Hi Marta, we're bidding for a framework with a group of water and harbour authorities. They want a small tethered underwater inspection robot that two people can take to a dam intake, a quay wall or a flooded tunnel, instead of sending divers for every routine look. Plan for 1,000 a year. The tender scores repair and spares as well as price, so their own fitters must be able to service it with ordinary hand tools. Aim for a build cost of about €2,500, leaving out the sonar, beacon and lasers.

It has to work at 200 m in sea or fresh water, sealed to IP68, from -10 to 60 °C, and give 2.5 hours of light inspection at an average of 55 W. Their chargers are for 14.4 V packs, and they want to change one pack without shutting the vehicle down. It must look straight up at a ceiling or down at a sill and stay there, make way against a 1 m/s current, and lift 5 kg, weighed in water, from its front end. Keep it under 10 kg and inside 520 x 430 x 300 mm, and it must pass a 600 mm round manhole. It will get banged against concrete. There may be divers about, so if the tether is cut or the operator switches off, the drives must stop.

It carries their own kit: an imaging sonar (114 wide, 75 long, 35 mm high, 480 g), a positioning beacon (40 mm body, 45 mm head, 175 g) and two 15 mm scaling lasers. The tether is theirs too: 200 m long, 5 mm thick, four cores. Remember that we're a plastics and light-metal shop. Our toolmaker allows one sliding core per tool at most, and a small crew puts everything together by hand.

# The design

## What 200 m and a quay wall ask

- Pressure: 1025 x 9.81 x 200 = 2.0 MPa. I size the housings for 3.0 MPa.
- Lift: 5 x 9.81 = 49 N at the nose.
- Current: 0.5 x 1025 x 1² x 0.094 m² = 48 N, with a drag coefficient of 1 over the whole 390 x 240 mm front.
- Handling: the full 10 kg set down on one lower guard rail, 98 N, and 50 g knocks on small parts.

## Four choices that set the layout

| Choice | Rejected | Why it loses |
|---|---|---|
| Flooded plastic shells round a pressure tube | One dry hull | A flat 100 mm panel at 3.0 MPa and 30 MPa of stress needs 100 x √(0.5 x 3 / 30) = 22 mm of plastic |
| Six fixed thrusters | Four or eight | Four can't command six motions; eight add two motors, pods and drivers against the price aim |
| 81 mm propellers | 60 mm | Thrust at equal power goes with diameter^(2/3): 23 N against 28 N, and surge would fall from about 80 N to 65 N, while the current takes 48 N before the tether's drag |
| Batteries in their own cases | Cells in the tube | Every change would open the main pressure seals on a wet quay |

The tube is 90 mm across with a 2.5 mm wall. Hoop stress at 3.0 MPa is 3 x 45 / 2.5 = 54 MPa. It buckles at about 0.92 x 69,000 x (2.5/43.75)^2.5 / (188/43.75) = 11.5 MPa. Each battery case has a flat 21.8 mm wide over a 3.4 mm wall: 0.5 x 3 x (21.8/3.4)² = 62 MPa.

## Six motions from one thruster design

Two thrusters in the head point up and inward at 45°. Two at the flanks and two at the stern point nearly straight ahead. All six share one duct, pod and motor; only the propeller's hand and the foot's fixings differ. That serves both the price and the spares list.

The motor gives 0.17 N m continuously and 0.3 N m at its peak, straight onto the propeller. A reducer would add cost and length. At 3,400 rpm, 0.17 N m is 60 W. Ideal thrust is (2 x 1025 x 0.0051 x 60²)^(1/3) = 34 N, and I count on 28 N. At 4,500 rpm I count on 49 N.

- **Lift:** the vehicle stands nose up. The load hangs from the middle of both front hoops, 60 mm from the stern pair's line, and the flank pair lies 112 mm from it, so each flank thruster gives 49 x 60 / 112 / 2 = 13.1 N. Holding the hull nose up against its own righting moment, 82 N x 6 mm, adds 2.2 N, which makes 15.3 N. From the sonar's bracket, 121 mm from that line, the load would ask 28.7 N, more than the 28 N I count on. A sling of 5 mm polyester cord, which isn't in the model yet, comes in the box and is fitted only for a lift. Each of its two 0.9 m legs grips its front hoop with a Prusik knot and runs outside the rear hoop, clear of hull and motor cables; they meet about 400 mm below the stern. The hoops see 24.5 x 208 / 4 / 84.2 = 15 MPa. The sling's clearance from the ducts has to be tested.
- **Surge:** four motors at 7 A want 28 A, but the packs are held to 18 A together. 4 x 28 x (18/28)^(2/3) = 83 N, or about 80 N after the other loads.
- **Heave:** 2 x 28 x 0.71 = 40 N.
- **Sway:** a sideways push from the head pair also rolls the hull. Without roll I estimate only 6 N.

The motor sits dry in a slim pod behind two shaft seals with grease between them. At full depth the sea pushes the shaft inward with 2.0 x π x 2.5² = 39 N. With the peak thrust, the rear bearing and its bonded carrier take 88 N.

A duct's thrust acts 48.5 mm from its foot. 49 x 48.5 / 9.5 = 250 N of pull on two M3 screws is too local for a 2.8 mm shell, so the four outside ducts screw into 5 mm aluminium plates bonded behind it. Their screws lean 12°, so that a straight driver reaches them through the outlet once the propeller is off.

## Floating level, yet free to tilt

Closed-cell foam of 210 kg/m³ fills most of the free room above the battery bays. It crushes at 4 MPa, twice the pressure at depth. I estimate that buoyancy acts 6 mm above the centre of mass. That rights the vehicle gently and lets the thrusters hold it at any angle.

Sea water is 2.5% denser than fresh, about 200 g on 8 kg. Four steel plates under the keel, 195 g in water, come off for fresh water. Two steel discs under the belly cap, 46 g in water, come out if the vehicle floats too low in the tank.

## Packs that change while it runs

Four 3.6 V, 5.8 Ah cells in series, rated for the 9 A that a pack may give, make 14.4 V and 84 Wh; two packs hold 167 Wh. Each hangs in a belly bay by a stud in a keyhole. Press a latch 8.2 mm, slide the pack 18 mm forward, and it drops out. An ideal diode for each pack lets the other carry on. Hands are then close to live propellers, so the hand controller has a drives-off switch that leaves the rest running. Throw it, and see the propellers stand still before you reach under.

Two tether cores carry data. The other two form a loop through the operator's switch. When the loop opens, the main switch cuts the drives. Cut or crushed cores can touch and keep it closed, so the drives also stop when the data stops: all six motor drivers need one enable line, which a watchdog chip on the main board drops after 0.5 s without a message. The drives-off switch drops the same line. The drives start again only when the operator switches them on.

## Taking the knocks

Rails of 13 x 1.6 mm tube and hoops of 9.5 mm rod stand proud of the ducts at the sides, top and bottom. When the vehicle rests on one lower rail, I put its weight 136 mm aft of the front stay, with 206 mm between the stays. The rear stay, a 9 mm rod, takes 98 x 136 / 206 = 65 N at 60 mm: 65 x 60 / 71.6 = 54 MPa. Welded 6061 keeps about 115 MPa. All 98 N on the front foot gives its stay 98 x 235 / 206 x 64 / 71.6 = 100 MPa; a 7.5 mm rod would see 173 MPa, and might bend. A sudden set-down doubles the 100 MPa to 200, so the lower stays must grow to 12 mm (84 MPa), and their sockets with them. The lower stays' sockets have 3.2 mm of plastic round their mouths.

## Materials and processes

| Pieces | Material | Process | What it asks of the shape |
|---|---|---|---|
| Shells, faceplate | PC-ABS | Moulded | Straight pull; slanted holes drilled in a jig |
| Ducts, propellers, beacon holder | PA6-GF30 | Moulded | Draft; one slide, for the duct's foot |
| Battery end caps, contact cups | PBT-GF30 | Moulded | No parting line across a seal |
| Hull floats | Foam | Moulded | Channels open to a flat side |
| Tube, its caps, pods, lamps, camera | 6061-T6 | Turned, hard anodised | Bores widened past screw holes, so no O-ring crosses one |
| Battery cases, deck rail, sonar bracket | 6063-T6 | Extruded, sawn, machined | Constant section |
| Guard rails and stays | 6061-T6 | Sawn or bent, milled, welded, coated | Straight lengths at the joints; stays end in a 10 mm hollow, clear of the rail's bore |
| Hoops | 6063-T6 | Bent, drilled, anodised | Straight ends |
| Board tray, nose carrier | 5052-H32 | Laser-cut; tray folded | Flat blanks |
| Motor shafts, tow post | Stainless 316 | Turned | Shaft thinner at the seals, so the front bearing passes their track untouched |

Bought in: motors, 686 and 695 bearings, seals, cells, camera module, windows and subsea connectors.

## Wires, assembly and service

Both tube caps are the same piece, with ten M8 x 1 ports each. Solid pins pass through the ports, so a cut cable can't lead water inside. Motor cables unplug at the pods.

The lower shell takes the flank thrusters, lower guards, battery contacts and sonar. Foam, tube and nose are laid in and plugged up. The upper shell comes down complete, and ten screws from below, with one more in the tow post's foot, close the hull. Motor plugs, hoops, weights and batteries follow.

## Verdict on each target

| Target | Verdict |
|---|---|
| 520 x 430 x 300 mm | Met: 459 x 390 x 265 mm over hoops, bumpers and beacon; the tether's loop reaches 283 mm |
| 600 mm manhole | Met: the section's diagonal is 472 mm |
| 10 kg | Met: budget 7.5 kg; my fullest tally is about 1 kg more, to be weighed |
| 200 m, IP68 | Tube and battery cases hold by calculation, at 54 and 62 MPa against yields of about 240 and 170; their caps, the pods, the camera and the lamps are still to be worked out. To be tested, with the thrusters at no more than the 2.5 MPa that their shaft seals are rated for |
| -10 to 60 °C | To be tested, cells above all |
| 2.5 h at 55 W | 8 x 3.6 x 5.8 / 55 = 3.04 h on new, warm cells leaves 18% for cold and wear, to be tested in water at 0 °C. Packs worn to the usual 80% give 2.43 h even when warm; if the buyer wants 2.5 h from those, they need more cells. Cells of 4.8 Ah would give 2.51 h and no reserve; 5.8 Ah is about the most in this size |
| 14.4 V; change one pack live | Met, with the drives switched off alone while hands are near, which is to be tested; the vehicle must be lifted or tipped to drop a pack |
| 5 kg lift | Met by calculation, on the sling: 15.3 N a thruster against 28 N; the sling's clearance from the ducts is to be tested |
| 1 m/s current | Missed with tether across the stream: by momentum theory the 80 N at a standstill falls to about 50 N at 1 m/s, and the vehicle alone takes 48 N. Tether across the stream adds 0.5 x 1025 x 1.2 x 0.005 x 1² = 3.1 N a metre, so 1 m takes the rest. Motors and packs must be stronger; the buyer must say for how much tether across the stream. To be tested |
| Hold any attitude | To be tested in a tank |
| Stop on a lost tether | Provided by the loop where it opens, and by the watchdog where cut cores touch; both to be tested |
| Knocks against concrete | Missed: the full weight at rest on either foot of one lower rail gives up to 100 against 115 MPa, but set down suddenly 200; the lower stays must be thickened, and the rest is to be tested |
| Their sonar, beacon, lasers and tether | Met: each has its mount or socket, drawn to the brief's sizes |
| Hand tools | Met for swapping whole units; motor bearings are bonded in, and the head thrusters need the hull opened |
| One sliding core per tool | Met: the duct's foot and the contact cup's mouth take one each, the rest none |
| €2,500 | Not costed: parts, tools at 1,000 a year and assembly hours have to be priced before the bid. Served by the common thruster, common tube cap, direct drive and moulded shells |

Weak spots that stay open: sway is feeble, and the buyer must say whether 6 N will do. A tether pull tilts the vehicle because its eye lies high and far aft, behind tube and batteries; how well the thrusters hold against it is to be tested. Shaft seals wear, so their life must be found by running them. A hard drop can bend a stay at its weld; the height to withstand is to be agreed with the buyer.

Stronger motors and packs, thicker lower stays and two tests hold up the release of the model that follows: the drives' stops, by switch, loop and watchdog, because a hand or a diver could be hurt if one fails, and the sling's run past the ducts.

design.py (build123d, millimetres) builds the pieces and their assembly, and ends with product, the parts list, where each made piece names the folder of its shop programs. Part 1 of 4:

FILE: design.py
"""Compact inspection ROV: a flooded two-shell hull round a pressure tube, six fixed ducted thrusters
two slide-in batteries, a camera and four lamps, with guards, laser scaler, beacon and sonar."""

import functools
import math

from build123d import *


SIDES = (1, -1)
UP, DOWN = 1, -1
CUT = Mode.SUBTRACT

# ---------------------------------------------------------------- hull
HULL_LENGTH = 430
SEAM = 128
WALL = 2.8
CHINE = 4  # upright band on each side of the seam
BLEND = 5
# y, half width at the seam, height at the centre line, three creases (x, z) from the centre outward
ROWS = {
    UP: [
        (-10, 102, 153, (85, 149.5), (91, 143.5), (97, 137.5)),
        (30, 105.5, 157, (87, 152), (93.5, 145), (100, 138)),
        (100, 154, 166.5, (80, 163), (108, 151), (131, 147)),
        (124, 163, 168, (78, 165), (110, 153), (135, 152)),
        (150, 172.3, 169, (77, 166), (110, 155), (142, 162.3)),
        (192, 172.3, 169, (78, 166), (110, 155), (142, 162.3)),
        (236, 142, 169, (84, 165), (106, 153), (126, 145)),
        (285, 132, 169, (80, 165), (100, 154), (118, 144)),
        (340, 125, 169, (74, 165), (96, 156), (113, 145)),
        (392, 118, 168, (70, 164), (90, 156), (107, 145)),
        (440, 104, 164, (60, 160), (78, 152), (94, 142)),
    ],
    DOWN: [
        (-10, 102, 81, (80, 81), (88, 91), (95, 102)),
        (30, 105.5, 80, (84, 80), (92, 91), (99, 101)),
        (56, 123.5, 77, (80, 78), (95, 100), (110, 115)),
        (84, 143, 72, (76, 73), (106, 105), (125, 118)),
        (100, 154, 68, (76, 69), (106, 104), (128, 118.5)),
        (124, 163, 56, (80, 57), (106, 105), (130, 119)),
        (150, 172.3, 48, (88, 49), (114, 80), (144, 103)),
        (192, 172.3, 48, (92, 49), (118, 75), (146, 100)),
        (236, 142, 48, (100, 49), (124, 72), (136, 100)),
        (285, 132, 48, (102, 49), (120, 72), (128, 100)),
        (340, 125, 48, (98, 49), (114, 72), (122, 100)),
        (392, 118, 48, (94, 49), (108, 72), (115, 100)),
        (440, 104, 52, (80, 53), (94, 74), (101, 100)),
    ],
}
NOSE_R = (188, 90)  # in plan, in profile
STERN_R = (340, 190)
FACE_OUTLINE = [(85, 148.5), (103.5, 130.5), (103.5, 125), (96, 102), (82, 83)]
FACE_WALL, FACE_GAP = 2.5, 0.25
WELL_X, WELL_HALF, WELL_R = (64, 136), 47.5, 22  # inlet of a head thruster, at the seam
OUTLET_X, OUTLET_SEMI = 129, (35, 45)
SHELL_SCREWS = [(s * x, y) for x, y in [(84, 110), (142, 123), (128, 230), (116, 268), (92, 400)] for s in SIDES]
SHELL_SCREW_SEAT = SEAM - 4
VENTS = {UP: [(s * x, 361) for x in (46, 53, 60) for s in SIDES], DOWN: [(x, 388) for x in (-14, -7, 0, 7, 14)]}
SPINE_WAY, SPINE_WAY_D, SPINE_CABLES = (0, 115, 166), 20, (4.5, -4.5)  # the head motors' plugs pass through shell and deck rail
# Where the flank and stern motor cables pass the seam: place, and the way out in plan.
SEAM_GROMMETS = [((s * x, y, SEAM), (s * u, v, 0)) for x, y, u, v in [(120.2, 51, 0.82, -0.57), (127.3, 324, 0.99, 0.13)] for s in SIDES]
GROMMET_D = 8.4
HUMP_SEAMS, HUMP_SEAM_SIZE = (138, 206), (1, 0.5)  # grooves that set off the hump over each head thruster
KEEL_SEAM = (0, 243, 50, 166)  # groove round the keel's panel
BAY_SLOT_Y, BAY_SLOT_X, BAY_SLOT_SIZE = 343, 33.5, (3, 14)  # T-shaped recesses on each side of a contact cup
INSERT_D, INSERT_DEPTH, INSERT_BOSS_R = 5, 7.5, 5.3  # M4 inserts in the shells take all that is screwed on from outside
FLOAT_GAP = WALL + 0.5
FOAM_DENSITY = 210  # closed-cell epoxy foam that crushes at 4 MPa, twice the sea's pressure at 200 m
# Right halves of the floats
FLOAT_PLANS = {
    UP: [
        (108, 52.5), (123, 68), (145, 100), (150, 114), (134, 118), (132, 140), (119, 256), (109, 260), (109, 276), (124, 280), (117, 342), (106, 350),
        (92, 351), (92, 387), (85, 394), (85, 411), (55, 418), (20, 422),
    ],
    DOWN: [
        (102, 52.5), (116, 68), (124, 85), (124, 121), (79, 121), (67, 129), (61, 141),
        (61, 203), (67, 215), (79, 222.5), (150, 222.5), (150, 375), (70, 375), (70, 344),
    ],
}
STERN_WING = [(-98, 366, 52, 50), (-72, 402, 24, 44)]  # on the left, it carries the tow post
# The foam lies high, so that the vehicle rights itself: aft of BILGE_Y the lower float's underside rises off the bays' roofs, and the bilge floods
BILGE_Y, BILGE_ANGLE = 194, 5
BILGE_SLOT = (0, 299, 74, 110)  # opens the tube's underside to the bilge
FACE_FLOAT = [(79, 83), (95, 107), (102, 122), (102, 132), (83, 151.5), (40, 153.5)]
PLUG_BAY, PLUG_BAY_Z = (0, 139, 76, 30), {UP: 142, DOWN: 91}
# Channels in the floats for the lamps' and motors' cables, right-hand side: width, level of the floor, course
STERN_COURSE = [(60, 355), (72, 342), (89, 328), (107, 323), (130, 324)]
FLANK_COURSE = [(20, 126), (24, 106), (36, 90), (53, 82), (70, 76), (88, 70), (122, 50)]
LAMP_COURSES = {UP: [(20, 124), (22, 108), (33, 94), (58, 81), (69.5, 62), (69.5, 54)], DOWN: [(30, 124), (33, 106), (46, 91), (57, 77), (59, 62), (59, 54)]}
CHANNELS = {
    UP: [(8, 138, LAMP_COURSES[UP][:5]), (15, 139, LAMP_COURSES[UP][4:]), (12, 139, [(17, 124), (17, 109)]), (10, 133, FLANK_COURSE[5:]), (12, 134, STERN_COURSE[2:])],
    DOWN: [
        (9, 96, FLANK_COURSE[:3]), (8.5, 102, FLANK_COURSE[2:4]), (9, 109, FLANK_COURSE[3:5]), (8.5, 116, FLANK_COURSE[4:6]), (11, 122, FLANK_COURSE[5:]),
        (8, 104, LAMP_COURSES[DOWN][:3]), (7, 95, LAMP_COURSES[DOWN][2:5]), (14, 91.5, LAMP_COURSES[DOWN][4:]), (15, 123, LAMP_COURSES[UP][4:]),
        (9, 106, [(25, 124), (28.5, 106), (41, 91)]), (17, 113, [(10, 124), (11.5, 117)]), (12, 121, STERN_COURSE),
    ],
}
CAMERA_CHANNELS = {UP: [(9, 139, [(0, 110), (0, 78)])], DOWN: [(8, 94, [(0, 128), (0, 56)]), (14, 112, [(0, 58), (0, 50)])]}
COMPASS_BAY, COMPASS_BAY_Z = (0, 54, 29, 12), 91
# Through the upper float: the water's way over the tube, the fingers' room at the rear cap's plugs, and the ways of the tow post and the tether's lead
FLOAT_OPENINGS = [(0, 245, 37, 200), (0, 369, 84, 62), (-16, 398, 62, 27), (38, 414, 100, 32)]
# In its top: the ways of the deck sockets' cables, and a recess under the vents that takes their slack
DECK_CHANNELS = [(12, 150.5, [(-76, 265), (-76, 360)]), (24, 149, [(-88, 242), (-88, 295)]), (12, 154.5, [(37, 244), (40, 280), (56, 356)])]
SLACK_BAY, SLACK_BAY_Z = (-7, 371, 142, 40), 139

# ---------------------------------------------------------------- thrusters
# In a thruster's own frame z runs from the duct's inlet to the pod's free end, and x points at the foot.
# Middle of the inlet, way of the pod, way of the foot, angle of the first blade; right-hand side.
STATIONS = {
    "head": ((103, 172, 128), (-1, 0, 1), (1, 0, 1), 36),
    "flank": ((139, 85, 68), (0.05, -1, -0.04), (-0.55, 0, 0.84), 0),
    "stern": ((142, 353, 180), (0.12, -1, -0.05), (-0.66, 0, -0.75), 36),
}
DUCT_R, DUCT_LENGTH, THROAT_R, DUCT_WAIST = 45, 32, 41.2, -9
FOOT_R, FOOT_Z, FOOT_PITCH = 48.5, -17.5, 13
FOOT_PLATE = (21, 20, 5)  # tapped, and bonded inside the shell, over which it spreads a knock on the duct
FOOT_SCREW_R, FOOT_TILT = 41.5, 12  # the screws are sunk in the throat, and lean so that a driver reaches them through the outlet
FOOT_POCKET = 5.2  # for the M3 inserts of the head pair
HUMP_R = 51.8  # from a head thruster's axis to the outside of the shell
SLEEVE_TOP, POD_SCREW_Z, POD_SCREW_R = 60.5, 49.8, 17.6
POD_R, POD_BORE_R, POD_END = 15.5, 13.5, 53
STATOR_R, STACK = 13, (4.5, 30.5)
FRONT_BEARING_Z, CARRIER_Z = -4, 34
# Two shaft seals with grease between them; the sea presses the first onto a back-up ring, the second onto a shoulder of the pod
POD_NOSE, SEAL_W, BACKUP_T = -15, 4, 1
SEAL_Z = (POD_NOSE, POD_NOSE + SEAL_W + BACKUP_T)
POD_RELIEF_R, POD_RELIEF_Z = 14, 48.1  # the O-ring passes the screw holes untouched
BEARING_SEAT_R = 6.51  # F7 for the 686 and 695 bearings, which slide in with retaining compound, so that no force passes their balls
LEAD_R = 10
CAP_START, CAP_GROOVE, CAP_SHOULDER, CAP_END = 42.5, (43.8, 45.9), 58.5, 63.5
SOCKET_R, SOCKET_DEPTH, SOCKET_FLANGE, SOCKET_SCREW_R = 5.5, 12.5, 2.5, 10
SHAFT_R, JOURNAL_R, ROTOR_SEAT_R, SHAFT_END = 2.5, 3, 3.5, -32  # the front bearing passes the seals' track untouched
HUB, HUB_R, DRIVE_PIN_Z = (-26, -16), 7, -17.5
BLADES, BLADE_Z, BLADE_RISE, TIP_R = 5, -21, 2.9, 40.4  # a pitch of 0.6 diameters
BLADE_CHORD = (0.8, 0.35)  # half width seen along the shaft: at the axis, and its growth with the radius
BLADE_SECTIONS = [(4.5, 2.2, 5), (16, 1.5, 2.8), (28, 1.2, 2), (41, 1.1, 1.5)]  # radius, depth at the edges, in the middle
MOTOR_CABLE_D, THIN_CABLE_D, BAY_CABLE_D = 5.5, 4, 7
# Screw-in plugs: thread, locking ring, length outside the socket, cable
MOTOR_PLUG, SIGNAL_PLUG, BAY_PLUG = (8, 11, 7, MOTOR_CABLE_D), (8, 11, 13, THIN_CABLE_D), (12, 14, 14, BAY_CABLE_D)
PLUG_THREAD, PLUG_INSERT = 7, 6

# ---------------------------------------------------------------- pressure housing
TUBE_Y, TUBE_Z, TUBE_R, TUBE_WALL = (148, 336), 117, 45, 2.5
TUBE_LENGTH, TUBE_MID = TUBE_Y[1] - TUBE_Y[0], sum(TUBE_Y) / 2
SEAL_BORE_R, SPIGOT, CAP_FLANGE, CAP_PLATE, CAP_RECESS_R = TUBE_R - TUBE_WALL, 17, 2, 9, 38
CAP_GROOVES, CAP_GROOVE_W, CAP_GROOVE_R = (8.2, 12.4), 2.7, 40.95
TUBE_RELIEF_R, TUBE_RELIEF = 43.1, 5.6  # the O-rings pass the screw holes untouched
CAP_SCREW_Z, CAP_SCREW_ANGLES = -3.5, (90, 210, 330)
PORT_PITCH = 20
PORT_ROW = round(PORT_PITCH * math.sin(math.radians(60)), 1)
# What each port serves: the cap (-1 front, 1 rear), its column and its row.
PORT_USE = {
    "motor 1": (-1, 0.5, 0), "motor 2": (-1, -0.5, 0), "motor 3": (-1, 1, -1), "motor 4": (-1, -1, -1), "motor 5": (1, 0.5, 0), "motor 6": (1, 0, -1),
    "battery 1": (1, 1.5, 0), "battery 2": (1, -1.5, 0),
    "lamp 1": (-1, 1, 1), "lamp 2": (-1, -1, 1), "lamp 3": (-1, 1.5, 0), "lamp 4": (-1, -1.5, 0), "camera": (-1, 0, 1),
    "hub": (1, -1, 1), "beacon": (1, 1, 1), "tether": (1, 0, 1), "sonar": (1, -0.5, 0),
    "compass": (-1, 0, -1), "test": (1, 1, -1), "depth": (1, -1, -1),
}
PORTS = [(column * PORT_PITCH, row * PORT_ROW) for end, column, row in PORT_USE.values() if end > 0]
PORT_THREAD, PENETRATOR_NOSE, SIGNAL_SOCKET_H, BAY_SOCKET_H = 7, 11, 9, 15  # ports are M8 x 1
CRADLES = (166, 318)
TUBE_KEYS = (TUBE_Y[0] - CAP_SCREW_Z, TUBE_Y[1] + CAP_SCREW_Z)  # the top screws' heads lie in sockets of the shell
TRAY_T, TRAY_TOP, TRAY_W, TRAY_BEND_R = 1.5, -29, 57, 1.5
TRAY_SCREWS = [(s * 10, -18) for s in SIDES]
TRAY_END = TUBE_LENGTH / 2 + CAP_FLANGE - CAP_PLATE
PCB, BOARD_LENGTH, BOARD_W, POWER_BOARD_W = 1.6, 104, 56, 72
FIRST_STANDOFF, STANDOFF, STANDOFF_STUD = 5, 10, 8
# Each board is bonded by an insulating foil to an aluminium plate, whose flanges press gap pads against the tube's bore
HEAT_PLATE_T, HEAT_FOIL_T, HEAT_LENGTH, HEAT_FLANGE = 0.8, 0.2, 70, 11
HEAT_PAD_W, HEAT_PAD_T, HEAT_PAD_FITTED = 8, 1.5, 1.3
BACKING = HEAT_PLATE_T + HEAT_FOIL_T
BOARD_GAP = STANDOFF + BACKING
LEVELS = [TRAY_TOP + FIRST_STANDOFF + BACKING + k * (PCB + BOARD_GAP) for k in range(4)]
LEAK_PROBES, LEAK_PROBE_LENGTH = [(0, -48), (-7, 48)], 18  # from the lowest board down to the tube's floor, at both ends
BOARD_HOLES = [(x, y) for x in (-23.5, 23.5) for y in (-24, 24)]
BUS_X, BUS_PITCH, BUS_ROWS = -23, 2.54, 15  # 2.54 mm stack-through header
BUS_TAIL, SOLDER_TAIL = 6, 3  # into the header below; on the lowest board, only through the solder
BUS_PINS = [(BUS_X + (c - 0.5) * BUS_PITCH, (BUS_ROWS // 2 - r) * BUS_PITCH) for r in range(BUS_ROWS) for c in (0, 1)]
# Sockets at the boards' ends: across, and front (-1) or rear (1).
MOTOR_SOCKETS = [(13.1, -1), (-13.1, -1), (5, 1)]
BATTERY_SOCKET_X, DEPTH_SOCKET_X, LAMP_SOCKET_X = 24.5, -9, (18, 29)
SIGNAL_SOCKETS = {
    "camera": (-5, -1, ["+5V", "USB_D-", "USB_D+", "GND"]),
    "hub": (-21, 1, ["VHUB", "RS485_A", "RS485_B", "GND"]),
    "sonar": (-10, 1, ["VSONAR", "SONAR_P", "SONAR_N", "GND"]),
    "tether": (1, 1, ["PLUGGED", "LINE_P", "LINE_N", "GND"]),
    "beacon": (20, 1, ["VBEACON", "RS485_A", "RS485_B", "GND"]),
    "compass": (5, -1, ["VMAG", "MAG_SCL", "MAG_SDA", "GND"]),
}

# ---------------------------------------------------------------- nose
# Camera and lamps stand on the carrier; their own z points forward.
CARRIER_Y, CARRIER_T, CARRIER_SPAN, CARRIER_RIB_X = 50, 2, (86, 150), 34
CAMERA = (0, 120)
COMPASS, COMPASS_EAR, COMPASS_H = (0, 98), 4, 7  # on the carrier's back, 135 mm ahead of the boards and as far from the motors
LAMPS = [(s * x, z) for x, z in [(69.5, 131), (59, 98.5)] for s in SIDES]
FACE_POSTS = [(s * x, z) for x, z in [(40, 138), (37, 102)] for s in SIDES]
FACE_SPACER = 30
OPTIC_SCREW_R = 9.5
CAMERA_SEAT, CAMERA_BOARD_Z, CAMERA_BEZEL_R, CAMERA_SCREW_R = 41, 25, 22.5, 12
CAMERA_FOOT = (13.5, 15)  # radius and height
CAMERA_BEZEL_STEP = (19, 0.5)  # its face is sunk within a rim
LAMP_SEAT, LAMP_FLOOR, LAMP_BEZEL_R = 20, 12.4, 13.25
FACE_SEAL = 1.15  # room for a 1.5 mm cord
WINDOW_T = 3
DIFFUSER_R, DIFFUSER_SLOPE = 9, (0.34, -0.35)

# ---------------------------------------------------------------- batteries
# A pack's own z runs aft from the front of its case, and y points up.
PACK_X, PACK_Y, PACK_Z = 53, 162, 43
PACK_W, PACK_H, PACK_R, CASE_LENGTH = 52, 29, 9, 172
CASE_ROOM, CASE_RIB = (44, 22.2), (5.6, 6.7)  # takes two cells of the largest size, 21.7, in their sleeve
NOSE_CAP, PACK_SPIGOT, PLUG_CAP, PLUG_NOSE = 12, 10, 16, 4
# Each end of the case is milled wider than its room, by so much and so deep: a relief past the screw hole, then the O-ring's seat
CASE_RELIEF, CASE_SEAT, CASE_LEAD_IN = (1.6, 5.2), (1.15, PACK_SPIGOT + 0.1), 30
PACK_GLAND = 2.2  # length of the O-ring's room
CAP_RIB, NOSE_RIBS, PLUG_RIBS = 1.2, (4.5, 11.5), (3.5, 10.5)  # cross ribs prop the spigots' flats under the O-rings
VALVE_SEAT, VALVE_THREAD = 2.5 - NOSE_CAP, 5
CELL_R, CELL_LENGTH, CELL_X, TAB_T = 10.6, 70.2, 10.9, 0.2  # 21700 cells, each with a fibre ring on its plus end
TAB_W, TAB_FOLD, TAB_FOLD_R, TAB_ANGLE = 7, 10.7, 0.2, 50
TAB_H = 2 * (TAB_T + TAB_FOLD_R)
PAD_T, PAD_FITTED = 3, 2  # foam that takes up the cells' scatter in length
SLEEVE_T = 0.15  # insulates the cells and their strips from the case
CELL_Z = [PACK_SPIGOT + PAD_FITTED + TAB_T + k * (CELL_LENGTH + TAB_H) for k in (0, 1)]
CELLS_END, PACK_BOARD_Z = CELL_Z[1] + CELL_LENGTH, CASE_LENGTH - PACK_SPIGOT - PCB
PACK_END = CASE_LENGTH + PLUG_CAP
CONTACTS = [k * 7 for k in range(-2, 3)]
CONTACT_BORE, COLLAR_BORE, PIN_LENGTH = 4.6, 5.3, 18
# Each pin is sealed by a greased rubber collar of 50 Shore A. Both of its beads stay in their bore with the pack 2.3 mm off its seat
COLLAR_D, COLLAR_H, BEAD_D, BEADS = 4.6, 6, 6.2, (3.2, 5)
CONTACT_TOP = PACK_END + PLUG_NOSE - COLLAR_H - 0.8
CONTACT_GROOVE = (CONTACT_TOP - 11.4, CONTACT_TOP - 10)
CELL_PADS, TAP_PADS = [(s * 13.5, -3.7) for s in SIDES], [(x, -5.6) for x in (-2.6, -0.9, 0.8)]
CAP_SCREWS_Z, CAP_PILOT = (3.5, CASE_LENGTH - 3.5), 5.2
PRY_SLOT = (14, 1.2, 2)  # wide, deep, long
SKID_X, SKID_Z, SKID_SIZE, SKID_PITCH = 18, 86, (8, 118, 2), 46
STUD_Z, STUD_TAP, PACK_TRAVEL = 125, 4.8, 18  # at the end of its travel the stud leaves its keyhole
KEYHOLE_Y, KEYHOLE_LENGTH, KEYHOLE_W, KEYHOLE_FUNNEL = PACK_Y + STUD_Z - 14.5, 6.1, 10, 2.2  # its wide end
TROUGH_GAP = 0.4
ROOF = PACK_Z + PACK_H / 2 + TROUGH_GAP
CUP_Y, CUP_LENGTH, CUP_WALL_Y, CUP_WIRE_Y = PACK_Y + PACK_END, 36, (5, 8), 29
CUP_SCREWS = [(s * 21.5, 25) for s in SIDES]
CUP_DRAINS = [(s * 21, 14) for s in SIDES]
LATCH_R, LATCH_TRAVEL, LATCH_POCKET = 7, 8.2, 17
# The latch's button stands on the keel, clear of the pack's way; its blade reaches out in front of the pack
LATCH_X, LATCH_BUTTON, LATCH_BLADE, LATCH_REACH, LATCH_ANGLE, LATCH_PLAY = 16, 14, 3.4, 31, 26, 0.6
LATCH_Y = PACK_Y - NOSE_CAP - LATCH_PLAY - LATCH_BLADE / 2 - LATCH_REACH * math.sin(math.radians(LATCH_ANGLE))
BELLY_CAP_Y, BELLY_CAP_Z, BELLY_CAP_R, TRIM_T = 298, 47.5, 23, 3
# A stack of weights under the keel, 195 g in water, comes off for fresh water
KEEL_Y, KEEL_LAYERS, KEEL_SIZE, KEEL_PITCH = 245, 4, (45, 53), 30
KEEL_SCREWS = [KEEL_Y + s * KEEL_PITCH / 2 for s in SIDES]

# ---------------------------------------------------------------- guards
RAIL_X, RAIL_Z, RAIL_Y, RAIL_D, RAIL_WALL = 152, {UP: 224, DOWN: 16}, (38, 300), 13, 1.6
GUARD_MID, GUARD_HALF = (RAIL_Z[UP] + RAIL_Z[DOWN]) / 2, (RAIL_Z[UP] - RAIL_Z[DOWN]) / 2
BOW_D, BOW_TAP = 9.5, 6.9
# Upper half of a bow from its end in the rail: outward, y, below the rail, radius of the bend.
FRONT_BOW = [(0, 62, 0, 0), (0, 0, 0, 22), (37, -24, 16, 42)]
REAR_BOW = [(0, 285, 0, 0), (0, 316, 0, 22), (38, 336, 14, 32)]
RAIL_FLOAT_Y = (FRONT_BOW[0][1] + 0.5, REAR_BOW[0][1] - 0.5)  # between the ends of the bows
JOINT_SCREWS, BOW_BUMPER_Y, BUMPER_H = (45, 293), 15, 9.5
ARM_D, ARM_START, ARM_BOSS_R = 9, 3, 7.5
# Each stay is plugged so deep into its socket, and held there from outside by a screw through a welded lug
ARM_SOCKETS = {"head": 20, "long": 15, "short": 14.5}
LUG_T, LUG_W, LUG_PITCH = 4, 14, 15
# reach from the rail, rise to the hull, radius, angle at which it leaves the rail
ARMS = {"head": (53, 83, 58, 20), "long": (64, 74, 50, 0), "short": (60, 46, 26, 0)}
ARM_PLACES = {UP: [("head", 233), ("long", 280)], DOWN: [("long", 74), ("short", 280)]}
WRAPS = {UP: (70, 80, 10), DOWN: (51, 18, 6)}  # start, length, turns

# ---------------------------------------------------------------- deck and add-ons
DECK_RAIL_Y, DECK_RAIL_Z, DECK_RAIL_W, DECK_RAIL_H, DECK_RAIL_FLOOR = (76, 322), 170, 42, 14, 4
DECK = DECK_RAIL_Z + DECK_RAIL_FLOOR
SHOE_Y, SHOE_SIZE, DECK_PADS, DECK_REST = 84, (42, 16, 8), (190, 262), 315
DECK_INSERTS = [(0, SHOE_Y, DECK_RAIL_Z - SHOE_SIZE[2])] + [(0, y, DECK_RAIL_Z) for y in DECK_PADS]
CROSS_BOLTS = [(82, 178), (318, 178)]
LASER_X, LASER_Y, LASER_Z, LASER_R, LASER_LENGTH = 35, 86, 184, 7.5, 36
YOKE_Y, YOKE_TOP, YOKE_RING_R = (92, 104), 186.5, 10.6
HUB_Y, HUB_SCREWS = 225, (-19, 19)
BEACON_Y, BEACON_R, HOLDER_R, HOLDER_Z, BEACON_TOP, BEACON_SCREW_Z = 305, 20, 31, (197, 238), 265, 226
HOLDER_FLAT = (12, HOLDER_R + 0.6)  # width of the strip down its front, and how far that stands out
INLINE, BEACON_TAIL = (17, 266), (-10, -12)
# M12 bulkhead sockets: seat on the shell, way out, way of the tail inside the hull.
SOCKETS = {
    "hub": ((-76, 256, 162.5), UP, (0, 1, 0)),
    "beacon": ((37, 234, 166), UP, (0, 1, 0)),
    "tether": ((0, 402, 165.5), UP, (1, 0, 0)),
    "sonar": ((0, 358, 49.5), DOWN, (0, 1, 0)),
}
SOCKET_NUT, SOCKET_TAIL, PLUG_LENGTH, TETHER_PLUG_LENGTH = 5, (13, 5), 32, 70
SLANT_PLUG, ELBOW_PLUG = (13, 38), (16, 24)  # height of the knee, length beyond it
EYE, EYE_H, EYE_SHANK = (-34, 398, 164), 15, 12
# The eye screws into a post that passes through both shells; in a hoist, a washer on its foot carries the lower shell's ribbed seat
POST_FLATS, POST_PIN, POST_FOOT, POST_WASHER = 12, 10, (BELLY_CAP_Z, 70), 2
SONAR_Y, SONAR_Z, SONAR_W = (50, 125), (12, 47), 114
SONAR_BRACKET_Y, SONAR_BRACKET_TOP, SONAR_HANGERS = (56, 98), 64, (66, 88)
SONAR_SCREWS = [(s * 32, y) for y in (74, 92) for s in SIDES]
SONAR_FLANGE, SONAR_COUNTERBORE, HANGER_ACCESS_D = 4.5, 4.5, 8.5  # bracket and sonar are screwed on from below


# ================================================================ sketches and forms that pieces share
def outline(points, plane=Plane.XZ):
    with BuildSketch(plane) as sketch:
        Polygon(*points, align=None)
    return sketch.sketch


def both_halves(points):
    return points + [(-x, z) for x, z in reversed(points)]


def frame(origin, z, x=None):
    z = Vector(z).normalized()
    if x is None:
        return Plane(origin, z_dir=z)
    return Plane(origin, Vector(x) - z * Vector(x).dot(z), z)


def rod(d, start, way, length):
    return Solid.make_cylinder(d / 2, length, frame(start, way))


def blind(d, start, way, depth, core=None):
    """A drilled hole with its point; with core, a tapped one whose drill goes 1 deeper."""
    r, end = (core or d) / 2, depth + bool(core)
    steps = [(d / 2, depth), (r, depth)] if core else []
    with BuildPart() as hole:
        revolve(outline([(0, -1), (d / 2, -1), *steps, (r, end), (0, end + 0.6 * r)]), Axis.Z)
    return frame(start, way) * hole.part.solid()


def peg(x, y, root, tip, r, draft=1.0):
    """An upright cone of radius r at its tip, which widens toward its root."""
    high = abs(tip - root)
    return Solid.make_cone(r + high * math.tan(math.radians(draft)), r, high, frame((x, y, root), (0, 0, tip - root)))


def slab(x, y, width, length, root, tip, r=0.0, draft=1.0):
    """An upright block of that size at its tip, which widens toward its root."""
    grow = abs(tip - root) * math.tan(math.radians(draft))
    with BuildPart() as block:
        for z, more in ((root, grow), (tip, 0)):
            with BuildSketch(Plane((x, y, z))):
                if r:
                    RectangleRounded(width + 2 * more, length + 2 * more, r + more)
                else:
                    Rectangle(width + 2 * more, length + 2 * more)
        loft(ruled=True)
    return block.part.solid()


def channel(course, width, root, tip):
    """Round-ended slabs from point to point."""
    legs = [(Vector(a), Vector(b)) for a, b in zip(course, course[1:])]
    return [frame((a + b) / 2, (0, 0, 1), b - a) * slab(0, 0, (b - a).length + 0.8 * width, width, root, tip, 0.45 * width, 2) for a, b in legs]


def hexagon(flats, z):
    with BuildSketch(Plane.XY.offset(z)) as sketch:
        RegularPolygon(flats / 2, 6, major_radius=False)
    return sketch.sketch


def thruster_plane(station, side):
    at, pod, foot = ((side * x, y, z) for x, y, z in STATIONS[station][:3])
    return frame(at, pod, foot)


# ================================================================ hull
def hull_row(half, y):
    """The row at y, with its creases eased over 16 mm."""
    rows = [(*row[:3], *row[3], *row[4], *row[5]) for row in ROWS[half]]

    def between(at):
        a, b = next((pair for pair in zip(rows, rows[1:]) if at <= pair[1][0]), rows[-2:])
        return [u + (v - u) * (at - a[0]) / (b[0] - a[0]) for u, v in zip(a, b)]

    return [sum(column) / 9 for column in zip(*(between(y + 2 * k) for k in range(-4, 5)))]


def hull_section(half, y, inset):
    """Facets with blended creases, reaching 2 past the seam."""
    _, width, centre, *creases = hull_row(half, y)
    side = [(width + 0.2, SEAM), (width, SEAM + half * CHINE), *reversed(list(zip(creases[::2], creases[1::2])))]
    points = [Vector(x, y, z) for x, z in side + [(0, centre)] + [(-x, z) for x, z in reversed(side)]]
    ways = [(b - a).normalized() for a, b in zip(points, points[1:])]
    inward = [Vector(-w.Z, 0, w.X) * half for w in (ways[0], *ways, ways[-1])]
    points = [p + (a + b) * (inset / (1 + a.dot(b))) for p, a, b in zip(points, inward, inward[1:])]
    points[0], points[-1] = points[0] - ways[0] * 2, points[-1] + ways[-1] * 2
    edges, last = [], points[0]
    for before, corner, after in zip(points, points[1:], points[2:]):
        start, end = (corner + (p - corner).normalized() * min(BLEND, 0.4 * (p - corner).length) for p in (before, after))
        edges += [Edge.make_line(last, start), Edge.make_bezier(start, corner, end)]
        last = end
    return Wire([*edges, Edge.make_line(last, points[-1]), Edge.make_line(points[-1], points[0])])


def beyond(radii, y, way, inset):
    """All that lies outside the doubly curved nose or stern."""
    plan, profile = radii
    centre, r, high = y - way * plan, profile - inset, 84
    edge = plan - profile + math.sqrt(r * r - high * high)
    with BuildPart() as outside:
        with BuildSketch(Plane((0, centre, SEAM), (1, 0, 0), (0, -1, 0)).rotated((0, 0, 90 * way - 50))):
            with BuildLine():
                ThreePointArc((edge, -high), (plan - inset, 0), (edge, high))
                Polyline((edge, high), (plan + 90, high), (plan + 90, -high), (edge, -high))
            make_face()
        revolve(axis=Axis((0, centre, 0), (0, 0, 1)), revolution_arc=100)
    return outside.part


@functools.cache
def hull(half, inset=0.0):
    with BuildPart() as body:
        add(Solid.make_loft([hull_section(half, y, inset) for y in range(-10, HULL_LENGTH + 11, 10)]))
        add([beyond(NOSE_R, 0, -1, inset), beyond(STERN_R, HULL_LENGTH, 1, inset)], mode=CUT)
        if not inset:
            split(bisect_by=frame((0, 0, SEAM), (0, 0, half)))
    return body.part


def face_prism(grow):
    with BuildPart() as prism:
        with BuildSketch(Plane.XZ.offset(10)) as face:
            Polygon(*both_halves(FACE_OUTLINE), (0, 150.5), align=None)
            fillet([v for v in face.vertices() if abs(v.X) > 1], 5)
            if grow:
                offset(amount=grow)
        extrude(amount=48, dir=(0, 1, 0))
    return prism.part


def well(side, grow=0.0):
    """The open well in which a head thruster's pod lies; its inner wall leans with the pod."""
    (inner, outer), y = WELL_X, STATIONS["head"][0][1]
    with BuildPart() as room:
        for rise in (-3, 47):
            x0, x1 = inner - 0.85 * rise - 1.3 * grow, outer + 0.04 * rise + grow
            with BuildSketch(Plane((side * (x0 + x1) / 2, y, SEAM + rise))):
                RectangleRounded(x1 - x0, 2 * (WELL_HALF + 0.04 * rise + grow), WELL_R + grow)
        loft(ruled=True)
    return room.part


def foot_flat(station, side, inset=0.0):
    """The recess in a shell in which a duct's foot stands; at the head, the pad inside the hump."""
    plane = thruster_plane(station, side)
    away = -plane.x_dir if station == "head" else plane.x_dir
    foot, half = plane.from_local_coords((FOOT_R, 0, FOOT_Z)), DOWN if station == "flank" else UP
    with BuildPart() as flat:
        add(slab(foot.X, foot.Y, 20 + 2 * inset, 26 + 2 * inset, SEAM + half * 50, SEAM + half * 0.5, 3 + inset, 2))
        add(rod(200, foot + away * inset, away, 100), mode=CUT)
    return flat.part


def foot_lines(radius, tilt=FOOT_TILT):
    """A point on each screw of a foot, and its way, in the thruster's frame."""
    z = FOOT_Z + (radius - FOOT_R + FOOT_POCKET / 2) * math.tan(math.radians(tilt))
    return [(Vector(radius, s * FOOT_PITCH / 2, z), arm_way(tilt)) for s in SIDES]


def foot_holes(station, side, radius):
    plane = thruster_plane(station, side)
    return [(plane.from_local_coords(at), plane.from_local_coords(way) - plane.origin) for at, way in foot_lines(radius, FOOT_TILT * (station != "head"))]


def arm_seats(half):
    return [(s * (RAIL_X - ARMS[kind][0]), y, RAIL_Z[half] - half * ARMS[kind][1]) for kind, y in ARM_PLACES[half] for s in SIDES]


def arm_mouths(half):
    depths = [ARM_SOCKETS[kind] for kind, _ in ARM_PLACES[half] for _ in SIDES]
    return [(x, y, z + half * depth) for (x, y, z), depth in zip(arm_seats(half), depths)]


def lug_inserts(half):
    return [(x, y + half * LUG_PITCH, z) for x, y, z in arm_mouths(half)]


def arm_pads(half, root):
    """The mouths of the stays' sockets and of their lugs' inserts, where they stand out of the skin; the lower stays' are thicker, as they bear the vehicle."""
    return [peg(x, y, root, z, r) for places, r in ((arm_mouths(half), ARM_BOSS_R - 0.4 * half), (lug_inserts(half), INSERT_BOSS_R - 0.3)) for x, y, z in places]


def insert_holes(places, half):
    """Plain where the insert sits, and drafted from there to the inside."""
    return [rod(INSERT_D, (x, y, z + half), (0, 0, -half), INSERT_DEPTH) + peg(x, y, z - half * 25, z - half * (INSERT_DEPTH - 1), INSERT_D / 2 + 0.3) for x, y, z in places]


def arm_bosses(half, gap=0.0):
    """The stays' sockets, each braced to the skin and to its insert's boss by two crossed ribs; gap gives their room in a float"""
    root, forms = SEAM + half * (44 if half == UP else 82), []
    for x, y, z in arm_seats(half):
        tip, across = z - half * (WALL + gap), x + math.copysign(12, x) * (half == UP)
        forms += [peg(x, y, root, tip, ARM_BOSS_R - 0.2 + gap), slab(across, y, 36 + 2 * gap, 1.8 + 2 * gap, root, tip), slab(x, y, 1.8 + 2 * gap, 32 + 2 * gap, root, tip)]
        forms.append(peg(x, y + half * LUG_PITCH, root, tip, INSERT_BOSS_R + gap))
    return forms


def dishes(half, inset=0.0):
    """Flat-bottomed recesses for sockets, the tether's eye, the head motors' cables and the rail's shoe."""
    seats = [at for at, way, _ in SOCKETS.values() if way == half] + [EYE] * (half == UP)
    forms = [peg(x, y, z + half * 12, z - half * inset, (10 if half == UP else 17) + inset, 12) for x, y, z in seats]
    if half == UP:
        x, y, z = SPINE_WAY
        forms.append(peg(x, y, z + 9, z - inset, SPINE_WAY_D / 2 + 1 + inset, 5))
        forms.append(slab(0, SHOE_Y, SHOE_SIZE[0] + 1 + 2 * inset, SHOE_SIZE[1] + 1 + 2 * inset, DECK, DECK_RAIL_Z - SHOE_SIZE[2] - inset, 1 + inset, 5))
    return forms


def tube_room(gap=0.0):
    return rod(2 * (TUBE_R + gap), (0, TUBE_Y[0] - CAP_FLANGE, TUBE_Z), (0, 1, 0), TUBE_LENGTH + 2 * CAP_FLANGE)


def shell_ribs(half):
    """Cradles for the pressure tube and slotted ribs for the nose carrier"""
    root, edge = SEAM + half * (44 if half == UP else 82), CARRIER_SPAN[half == UP]
    with BuildPart() as ribs:
        add([slab(0, y, 52 if half == UP else 84, 1.8, root, 150 if half == UP else 97, draft=0.6) for y in CRADLES])
        add(tube_room(), mode=CUT)
        add([slab(s * CARRIER_RIB_X, CARRIER_Y + CARRIER_T / 2, 1.8, 13, edge + half * 14, edge - half * 5) for s in SIDES])
        add(slab(0, CARRIER_Y + CARRIER_T / 2, 90, CARRIER_T + 0.05, edge - half * 6, edge), mode=CUT)
        if half == DOWN:
            add([slab(0, y, 1.8, 8, root, 80, draft=0.6) for y in (TUBE_Y[0] - CAP_FLANGE - 4.15, TUBE_Y[1] + CAP_FLANGE + 4.15)])
    return ribs.part


def shell_openings(half):
    far = SEAM + half * 90
    return [
        face_prism(FACE_GAP),
        *(frame(at, way) * (rod(GROMMET_D, (0, 0, 3), (0, 0, -1), 8) + peg(0, 0, -WALL - 0.2, -13, 4.2, 6)) for at, way in SEAM_GROMMETS),
        *(slab(x, y, 2, 17, SEAM + half * (32 if half == UP else 74), SEAM + half * (43 if half == UP else 83), 0.9, 3) for x, y in VENTS[half]),
        *(rod(4.5, (x, y, z - half * 4), (0, 0, half), 5) for x, y, z in arm_seats(half)),
        *(rod(12.2, (x, y, z - half * 4), (0, 0, far - SEAM), 5) for (x, y, z), way, _ in SOCKETS.values() if way == half),
    ]


def head_duct_rooms():
    return [thruster_plane("head", s) * rod(2 * DUCT_R + 1.2, (0, 0, 1), (0, 0, -1), DUCT_LENGTH + 2) for s in SIDES]


def hump_seams():
    wide, deep = HUMP_SEAM_SIZE
    return [slab(s * 150, y, 60, wide, 170, SEAM - 1, draft=0.5) - hull(UP, deep) for s in SIDES for y in HUMP_SEAMS]


@functools.cache
def upper_skin():
    with BuildPart() as skin:
        add(hull(UP))
        add(arm_pads(UP, SEAM + 5) + [peg(0, HUB_Y, 160, DECK_RAIL_Z, 7, 5)] + [slab(0, y, 28, 12, 160, DECK_RAIL_Z, 4, 5) for y in (*DECK_PADS, DECK_REST)])
        add([peg(x, y, SEAM + 1, SEAM - 1.2, 2.8, 3) for x, y in SHELL_SCREWS])  # spigots that set the shells to each other
        add([well(s) for s in SIDES] + [foot_flat("stern", s) for s in SIDES] + dishes(UP), mode=CUT)
        add(hump_seams(), mode=CUT)
        add([peg(x, y, z + 30, z - 0.5, ARM_D / 2 + 0.05, 0.5) for x, y, z in arm_seats(UP)], mode=CUT)
    return skin.part


@functools.cache
def upper_room():
    crown = TUBE_Z + TUBE_R
    with BuildPart() as room:
        add(hull(UP, WALL))
        add([well(s, WALL) for s in SIDES] + [foot_flat("stern", s, WALL) for s in SIDES], mode=CUT)
        add(dishes(UP, WALL) + [foot_flat("head", s) for s in SIDES], mode=CUT)
        screw_bosses = [peg(x, y, 175, SEAM - 3, 3.4, 0.6) - peg(x, y, SEAM - 4, 176, 1.1, 0.4) for x, y in SHELL_SCREWS]
        tube_keys = [peg(0, y, 168, crown + 0.3, 4.4, 2) - peg(0, y, crown - 1, 169, 2.9, 1) for y in TUBE_KEYS]
        deck_bosses = [peg(x, y, z, z - INSERT_DEPTH, INSERT_BOSS_R) for x, y, z in DECK_INSERTS]
        add([shell_ribs(UP)] + arm_bosses(UP) + screw_bosses + tube_keys + deck_bosses, mode=CUT)
        holes = [rod(d, (x, y, 155), (0, 0, 1), 20) for d, x, y in [(SPINE_WAY_D, *SPINE_WAY[:2]), (POST_PIN + 0.1, *EYE[:2])]]
        add(insert_holes(DECK_INSERTS + lug_inserts(UP), UP) + head_duct_rooms() + shell_openings(UP) + holes)
    return room.part


def pack_section(z, grow=0.0):
    with BuildSketch(Plane.XY.offset(z)) as sketch:
        RectangleRounded(PACK_W + 2 * grow, PACK_H + 2 * grow, PACK_R + grow)
    return sketch.sketch


def pack_plane(side):
    return Plane((side * PACK_X, PACK_Y, PACK_Z), (-1, 0, 0), (0, 1, 0))


def latch_plane(side):
    return Plane((side * LATCH_X, LATCH_Y, ROOF)).rotated((0, 0, 90 - side * (90 - LATCH_ANGLE)))


def latch_form(root, tip, grow=0.0):
    """The latch's button and its blade."""
    wide = LATCH_BLADE + 2 * grow
    return [peg(0, 0, root, tip, LATCH_R + grow, 0.5), slab(LATCH_REACH / 2, 0, LATCH_REACH + wide, wide, root, tip, wide / 2 - 0.1, 0.5)]


def trough(side, inset=0.0):
    """A battery's bay, with the pockets of its contact cup and its latch."""
    x = side * PACK_X
    with BuildPart() as bay:
        extrude(pack_plane(side) * pack_section(-60, TROUGH_GAP + inset), PACK_END + 62)
        add(slab(x, CUP_Y + CUP_LENGTH / 2 + 0.2, PACK_W + 1.4 + 2 * inset, CUP_LENGTH + 1 + 2 * inset, 30, ROOF + inset, 0.8 + inset, 2))
        add([latch_plane(side) * form for form in latch_form(-12, LATCH_POCKET + inset, 0.3 + inset)])
    return bay.part


def outlet(side):
    with BuildPart() as window:
        for z, grow in ((40, 1.5), (SEAM - 2, 0)):
            with BuildSketch(Plane((side * OUTLET_X, STATIONS["head"][0][1], z))):
                Ellipse(OUTLET_SEMI[0] - grow, OUTLET_SEMI[1] - grow)
        loft(ruled=True)
    return window.part


def well_fence(side):
    """The wall that carries a head thruster's well on down to the belly."""
    (inner, outer), y = WELL_X, STATIONS["head"][0][1]
    x, width = side * (inner + outer) / 2, outer - inner
    with BuildPart() as fence:
        add(slab(x, y, width + 4.4, 2 * WELL_HALF + 4.4, 45, SEAM - 0.3, WELL_R + 2.2, 0.5))
        add(slab(x, y, width, 2 * WELL_HALF, SEAM + 1, 44, WELL_R, 0.5), mode=CUT)
        add(slab(side * 140, y, 80, 120, SEAM + 1, 44), mode=CUT)
    return fence.part


def keyhole_mouth(side, z, width):
    with BuildSketch(Plane((side * PACK_X, KEYHOLE_Y, z))) as mouth:
        SlotCenterToCenter(KEYHOLE_LENGTH, width, rotation=90)
    return mouth.sketch


def keyhole(side):
    with BuildPart() as slot:
        with BuildSketch(Plane((side * PACK_X, PACK_Y + STUD_Z - PACK_TRAVEL / 2 + 0.5, ROOF - 1))):
            SlotCenterToCenter(PACK_TRAVEL, 5.4, rotation=90)
        extrude(amount=WALL + 4)
        extrude(keyhole_mouth(side, ROOF - 1, KEYHOLE_W), WALL + 4)
    return slot.part


def keyhole_funnel(side):
    """With the stud's coned head, it centres a pack that is offered up to 4 mm aside."""
    with BuildPart() as funnel:
        loft([keyhole_mouth(side, ROOF + rise, KEYHOLE_W + 2 * (KEYHOLE_FUNNEL - rise)) for rise in (0, KEYHOLE_FUNNEL + 0.3)], ruled=True)
    return funnel.part


def belly_marks():
    """The seam round the keel's panel, and the T-shaped recesses beside the cups."""
    (x, y, width, length), (wide, deep), (bar, long) = KEEL_SEAM, HUMP_SEAM_SIZE, BAY_SLOT_SIZE
    floor = BELLY_CAP_Z + 0.8 + deep
    marks = [slab(x, y, width, length, 46, floor, 20, 5) - slab(x, y, width - 2 * wide, length - 2 * wide, floor + 1, 45, 20 - wide, 2)]
    for middle, out in ((side * PACK_X, s * BAY_SLOT_X) for side in SIDES for s in SIDES):
        marks.append(slab(middle + out, BAY_SLOT_Y, bar, long, 46, floor + 1, 1.4, 5) + slab(middle + 0.85 * out, BAY_SLOT_Y, 10, bar, 46, floor + 1, draft=5))
    return marks


def post_seat():
    """The tow post's boss, ribbed to the stern and to the wall of the left cup's pocket"""
    (x, y, _), top = EYE, POST_FOOT[1] - 1
    return [peg(x, y, 45, top, POST_PIN / 2 + WALL), slab(x, y + 3, 2, 42, 45, top), slab(x, y + 2, 76, 2, 45, top - 11)]

@functools.cache
def lower_skin():
    with BuildPart() as skin:
        add(hull(DOWN))
        add(belly_marks(), mode=CUT)
        add(arm_pads(DOWN, SEAM - 15) + [peg(0, y, 90, SONAR_BRACKET_TOP, 6.8, 2) for y in SONAR_HANGERS])
        add([peg(0, BELLY_CAP_Y, 55, BELLY_CAP_Z, 19, 10), peg(*EYE[:2], 55, POST_FOOT[0], 9.5, 10)] + [peg(0, y, 55, BELLY_CAP_Z, 9, 10) for y in KEEL_SCREWS])
        add([trough(s) for s in SIDES] + [foot_flat("flank", s) for s in SIDES] + dishes(DOWN), mode=CUT)
        add([peg(x, y, z - 30, z + 0.5, ARM_D / 2 + 0.05, 0.5) for x, y, z in arm_seats(DOWN)] + [peg(x, y, 40, SHELL_SCREW_SEAT, 3.6, 0.6) for x, y in SHELL_SCREWS], mode=CUT)
        add([slab(s * PACK_X, KEYHOLE_Y, 22, 26, 50, ROOF + 0.4, 3, 5) for s in SIDES] + [keyhole_funnel(s) for s in SIDES], mode=CUT)
    return skin.part


@functools.cache
def lower_room():
    with BuildPart() as room:
        add(hull(DOWN, WALL))
        add([trough(s, WALL) for s in SIDES] + [foot_flat("flank", s, WALL) for s in SIDES] + dishes(DOWN, WALL), mode=CUT)
        add([shell_ribs(DOWN), peg(0, BELLY_CAP_Y, 45, 58, 3.6)] + [well_fence(s) for s in SIDES], mode=CUT)
        bosses = [peg(x, y, 40, SEAM + 3, 5.6, 0.6) for x, y in SHELL_SCREWS] + [peg(0, y, 45, BELLY_CAP_Z + INSERT_DEPTH, 5) for y in KEEL_SCREWS]
        stud_stops = [slab(s * PACK_X, PACK_Y + STUD_Z - PACK_TRAVEL - 5.4, 6, 2.6, ROOF + 1, ROOF + WALL + 2) for s in SIDES]
        add(bosses + arm_bosses(DOWN) + post_seat() + stud_stops, mode=CUT)
        cores = [peg(x, y, SEAM - 8, z + WALL, 4.7) for x, y, z in arm_seats(DOWN)[:2]] + [peg(0, y, 90, SONAR_BRACKET_TOP + INSERT_DEPTH, 4.2, 2) for y in SONAR_HANGERS]
        add(cores + head_duct_rooms())
        holes = insert_holes([(0, y, SONAR_BRACKET_TOP) for y in SONAR_HANGERS] + lug_inserts(DOWN), DOWN) + [rod(INSERT_D, (0, y, 45), (0, 0, 1), 12) for y in KEEL_SCREWS]
        holes += [peg(x, y, SEAM + 4, SEAM - 1.3, 2.9 if k < 2 else 3.4, 3) + rod(4.3, (x, y, SEAM), (0, 0, -1), 5) for k, (x, y) in enumerate(SHELL_SCREWS)]  # the front pair locates
        holes += [peg(*EYE[:2], POST_FOOT[1], POST_FOOT[0] - 1, POST_PIN / 2 + 0.1, 0.5), peg(0, BELLY_CAP_Y, 60, 45, 1.3, 0.5)]
        over_cup = [(3.3, x, y) for x, y in CUP_SCREWS] + [(BAY_PLUG[1] + 1, 0, CUP_WIRE_Y)]
        for s in SIDES:
            holes += [outlet(s), keyhole(s), rod(6, (s * LATCH_X, LATCH_Y, 70), (0, 0, 1), 12)]
            holes += [rod(d, (s * PACK_X + x, CUP_Y + y, ROOF - 1), (0, 0, 1), 5) for d, x, y in over_cup]
        add(holes + shell_openings(DOWN))
    return room.part


def countersink(at, way):
    return Solid.make_cone(4.4, 1.4, 3, frame(at + way, -way))


def make_upper_shell():
    with BuildPart() as shell:
        add(upper_skin())
        add(upper_room(), mode=CUT)
        add([rod(3.4, at, way, 6) for station in ("head", "stern") for s in SIDES for at, way in foot_holes(station, s, FOOT_R - 1)], mode=CUT)
        add([countersink(at, way) for s in SIDES for at, way in foot_holes("head", s, HUMP_R)], mode=CUT)
    return shell.part


def make_lower_shell():
    with BuildPart() as shell:
        add(lower_skin())
        add(lower_room(), mode=CUT)
        add([rod(3.4, at, way, 5) for s in SIDES for at, way in foot_holes("flank", s, FOOT_R - 1)], mode=CUT)
    return shell.part


def drafted(plan, root, tip, draft):
    """An upright prism on a symmetric plan, which narrows toward its tip."""
    with BuildPart() as prism:
        extrude(outline(both_halves(plan), Plane.XY), abs(tip - root), taper=draft)
    return frame((0, 0, root), (0, 0, tip - root), (tip - root, 0, 0)) * prism.part


def float_blank(half):
    with BuildPart() as blank:
        add(drafted(FLOAT_PLANS[half], SEAM, SEAM + half * 82, 1))
        if half == DOWN:
            add([slab(*block, SEAM, 46, 4) for block in STERN_WING])
        add(hull(half, FLOAT_GAP), mode=Mode.INTERSECT)
        edge = CARRIER_SPAN[half == UP]
        add([slab(s * CARRIER_RIB_X, CARRIER_Y, 4, 18, edge + half * 20, edge - half * 6, draft=3) for s in SIDES], mode=CUT)
    return blank.part


def float_hollows(half):
    """What is open to a float's flat side: the tube's bed, and the ways of the nose's and the stern motors' cables."""
    root = SEAM - half * 2
    ways = [(width, floor, [(s * x, y) for x, y in course]) for width, floor, course in CHANNELS[half] for s in SIDES] + CAMERA_CHANNELS[half]
    with BuildPart() as hollows:
        add(slab(*PLUG_BAY, root, PLUG_BAY_Z[half], 6, 2))
        for width, floor, course in ways:
            add(channel(course, width, root, floor))
        add([tube_room(1)] + [slab(x, CARRIER_Y, 8, 11, root, z + half * 4, 2, 2) for x, z in FACE_POSTS if (z - SEAM) * half > 0])
        add([slab(x, CARRIER_Y, 26, 8, root, z + half * 4, 1, 2) for x, z in LAMPS if (z - SEAM) * half > 0])
        if half == DOWN:
            add([slab(0, TUBE_MID, 2 * TUBE_R + 2.4, TUBE_LENGTH + 6, root, TUBE_Z - 2, draft=3), slab(0, TUBE_Y[1] + 30, 84, 60, root, PLUG_BAY_Z[half], 6, 2)])
            add(slab(*COMPASS_BAY, root, COMPASS_BAY_Z, 2, 2))
    return hollows.part


def foot_plate_room(side):
    """In the lower float's underside, over a flank thruster's foot plate and the tips of its screws."""
    plane = thruster_plane("flank", side)
    top = plane.from_local_coords((FOOT_R + WALL + FOOT_PLATE[2] + 2, 0, FOOT_Z))
    with BuildPart() as room:
        add(slab(top.X + side * 8, top.Y, 40, 33, 80, SEAM, 3))
        split(bisect_by=frame(top, -plane.x_dir))
        add(slab(top.X + side * 22, top.Y + 5, 26, 45, 80, SEAM + 1, 3))
    return room.part


def make_lower_float():
    """Rigid closed-cell foam"""
    with BuildPart() as foam:
        add(float_blank(DOWN))
        split(bisect_by=Plane((0, BILGE_Y, ROOF + FLOAT_GAP)).rotated((BILGE_ANGLE, 0, 0)))
        add([trough(s, FLOAT_GAP) for s in SIDES] + [float_hollows(DOWN)], mode=CUT)
        add([slab(x + math.copysign(20, x), y - lead / 2, 54, 15 + lead, 40, SEAM + 1, 6) for (x, y), lead in zip(SHELL_SCREWS[4:8], (12, 12, 0, 0))], mode=CUT)
        add([slab(0, y, 88, 5, 40, 100, 2) for y in CRADLES] + [slab(*BILGE_SLOT, 40, TUBE_Z, 6, 3), slab(0, TUBE_Y[0] - 6, 6, 14, 40, 83, 2)], mode=CUT)
        add(arm_bosses(DOWN, 0.8), mode=CUT)
        add([peg(s * LATCH_X, LATCH_Y, 40, 93, 5) for s in SIDES] + [peg(x, y, 40, SEAM + 1, 6.3) for x, y in SHELL_SCREWS[:2]], mode=CUT)
        add([foot_plate_room(s) for s in SIDES], mode=CUT)
    return foam.part


def make_upper_float():
    """Rigid closed-cell foam: a horseshoe that fills the deck to the stern, with channels for the deck sockets' cables"""
    with BuildPart() as foam:
        add(float_blank(UP))
        add([well(s, FLOAT_GAP) for s in SIDES] + [float_hollows(UP)], mode=CUT)
        add([peg(x, y, 175, SEAM - 1, 5.5, 2) for x, y in SHELL_SCREWS[:2]] + [slab(0, SHOE_Y, 53, 27, 175, 156, 4, 3), peg(0, SHOE_Y, 175, 153, INSERT_BOSS_R + 1, 2)], mode=CUT)
        add(arm_bosses(UP, 0.8) + [slab(*SPINE_WAY[:2], 28, 27, 175, SEAM - 1, 7, 2)], mode=CUT)
        add([slab(*opening, 175, SEAM - 1, 2) for opening in FLOAT_OPENINGS] + [slab(0, y, 56, 5, 175, SEAM - 1, 2) for y in CRADLES], mode=CUT)
        add([slab(x, y - 3, 29, 35, 175, z - WALL - 10.5, 6, 3) for (x, y, z), _, _ in (SOCKETS["hub"], SOCKETS["beacon"])], mode=CUT)
        for width, floor, course in DECK_CHANNELS:
            add(channel(course, width, 175, floor), mode=CUT)
        add(slab(*SLACK_BAY, 175, SLACK_BAY_Z, 8, 2), mode=CUT)
        # blunts the feather edges round the wells, and between the beacon's socket and the tube
        add([slab(s * 99, 225, 16, 10, 175, 132, 2, 3) for s in SIDES] + [slab(24, 231, 16, 37, 175, 145, 2, 3)], mode=CUT)
    return foam.part


# ================================================================ nose
def nose_y(x, z):
    plan, profile = NOSE_R
    return plan - math.sqrt((plan - profile + math.sqrt(profile**2 - (z - SEAM) ** 2)) ** 2 - x * x)


def face_hollows(grow=0.0):
    """The scoops of the upper lamps and the dish round the camera."""
    with BuildPart() as hollows:
        for x, z in LAMPS[:2]:
            for y, out, drop, r in ((27, 0, 0, LAMP_BEZEL_R + 0.8), (5, 10.5, 11, 30)):
                with BuildSketch(Plane((x + math.copysign(out, x), y + grow, z - drop), (1, 0, 0), (0, -1, 0))):
                    Circle(r + 0.75 * grow)
            loft(ruled=True)
        for y, wide, high in ((6.5, CAMERA_BEZEL_R + 1.1, CAMERA_BEZEL_R + 1), (-3, 38, 27)):
            with BuildSketch(Plane((0, y + grow, CAMERA[1]), (1, 0, 0), (0, -1, 0))):
                Ellipse(wide + 0.5 * grow, high + 0.5 * grow)
        loft(ruled=True)
    return hollows.part


def face_back():
    """All that lies behind the faceplate's wall."""
    with BuildPart() as back:
        with Locations((0, 30, 116)):
            Box(270, 100, 100)
        add(beyond(NOSE_R, 0, -1, FACE_WALL), mode=CUT)
        add(face_hollows(FACE_WALL), mode=CUT)
    return back.part


def face_post(x, z):
    y = CARRIER_Y - FACE_SPACER
    with BuildPart() as post:
        add(frame((x, y, z), (0, 1, 0)) * (peg(0, 0, -19, 0, 2.9) - peg(0, 0, 1, nose_y(x, z) + FACE_WALL + 0.8 - y, 1.05, 0.5)))
        add(beyond(NOSE_R, 0, -1, FACE_WALL / 2), mode=CUT)
    return post.part


def make_faceplate():
    with BuildPart() as plate:
        add(face_prism(0))
        add(face_back(), mode=CUT)
        add(beyond(NOSE_R, 0, -1, 0), mode=CUT)
        add(face_hollows(), mode=CUT)
        radii = (CAMERA_BEZEL_R + 0.3, LAMP_BEZEL_R + 0.25, LAMP_BEZEL_R + 0.25, DIFFUSER_R + 0.13, DIFFUSER_R + 0.13)
        add([rod(2 * r, (x, -5, z), (0, 1, 0), 40) for (x, z), r in zip((CAMERA, *LAMPS), radii)], mode=CUT)
        add([face_post(*place) for place in FACE_POSTS])
    return plate.part


def diffuser_plane():
    return frame((0, 0, 0), (math.hypot(*DIFFUSER_SLOPE), 0, 1))


def make_diffuser():
    with BuildPart() as diffuser:
        Cylinder(DIFFUSER_R, 20)
        split(bisect_by=diffuser_plane(), keep=Keep.BOTTOM)
        split(bisect_by=diffuser_plane().offset(-2.2), keep=Keep.TOP)
    return diffuser.part


def make_nose_carrier(tapped=True):
    """Drawn flat: its y is the vehicle's height"""
    low, high = CARRIER_SPAN
    with BuildPart() as carrier:
        with BuildSketch() as blank:
            Polygon(*both_halves([(74, low), (88, 124), (84, 146), (60, high)]), align=None)
            fillet(blank.vertices(), 4)
            with Locations(CAMERA, *LAMPS):
                Circle(6.6, mode=CUT)
                with GridLocations(2 * OPTIC_SCREW_R, 1, 2, 1):
                    Circle(1.4, mode=CUT)
            with Locations(*FACE_POSTS):
                Circle(1.6, mode=CUT)
            with Locations(*[(s * 37, 120) for s in SIDES]):
                SlotOverall(34, 20, mode=CUT)
            with Locations((0, 140)):
                SlotOverall(50, 11, mode=CUT)
        extrude(amount=CARRIER_T)
        if tapped:
            with Locations(COMPASS), GridLocations(2 * OPTIC_SCREW_R, 1, 2, 1):
                Hole(1.25)
    return carrier.part


def make_compass():
    """Potted, with its cable moulded on"""
    with BuildPart() as compass:
        with BuildSketch():
            SlotCenterToCenter(2 * OPTIC_SCREW_R, 7)
            with GridLocations(2 * OPTIC_SCREW_R, 1, 2, 1):
                Circle(1.35, mode=CUT)
        extrude(amount=COMPASS_EAR)
        with BuildSketch():
            RectangleRounded(13, 12, 2)
        extrude(amount=COMPASS_H)
    return compass.part


def rib_notches():
    return [slab(s * CARRIER_RIB_X, z, 4, 12, -1, 7.5, draft=3) for s in SIDES for z in CARRIER_SPAN]
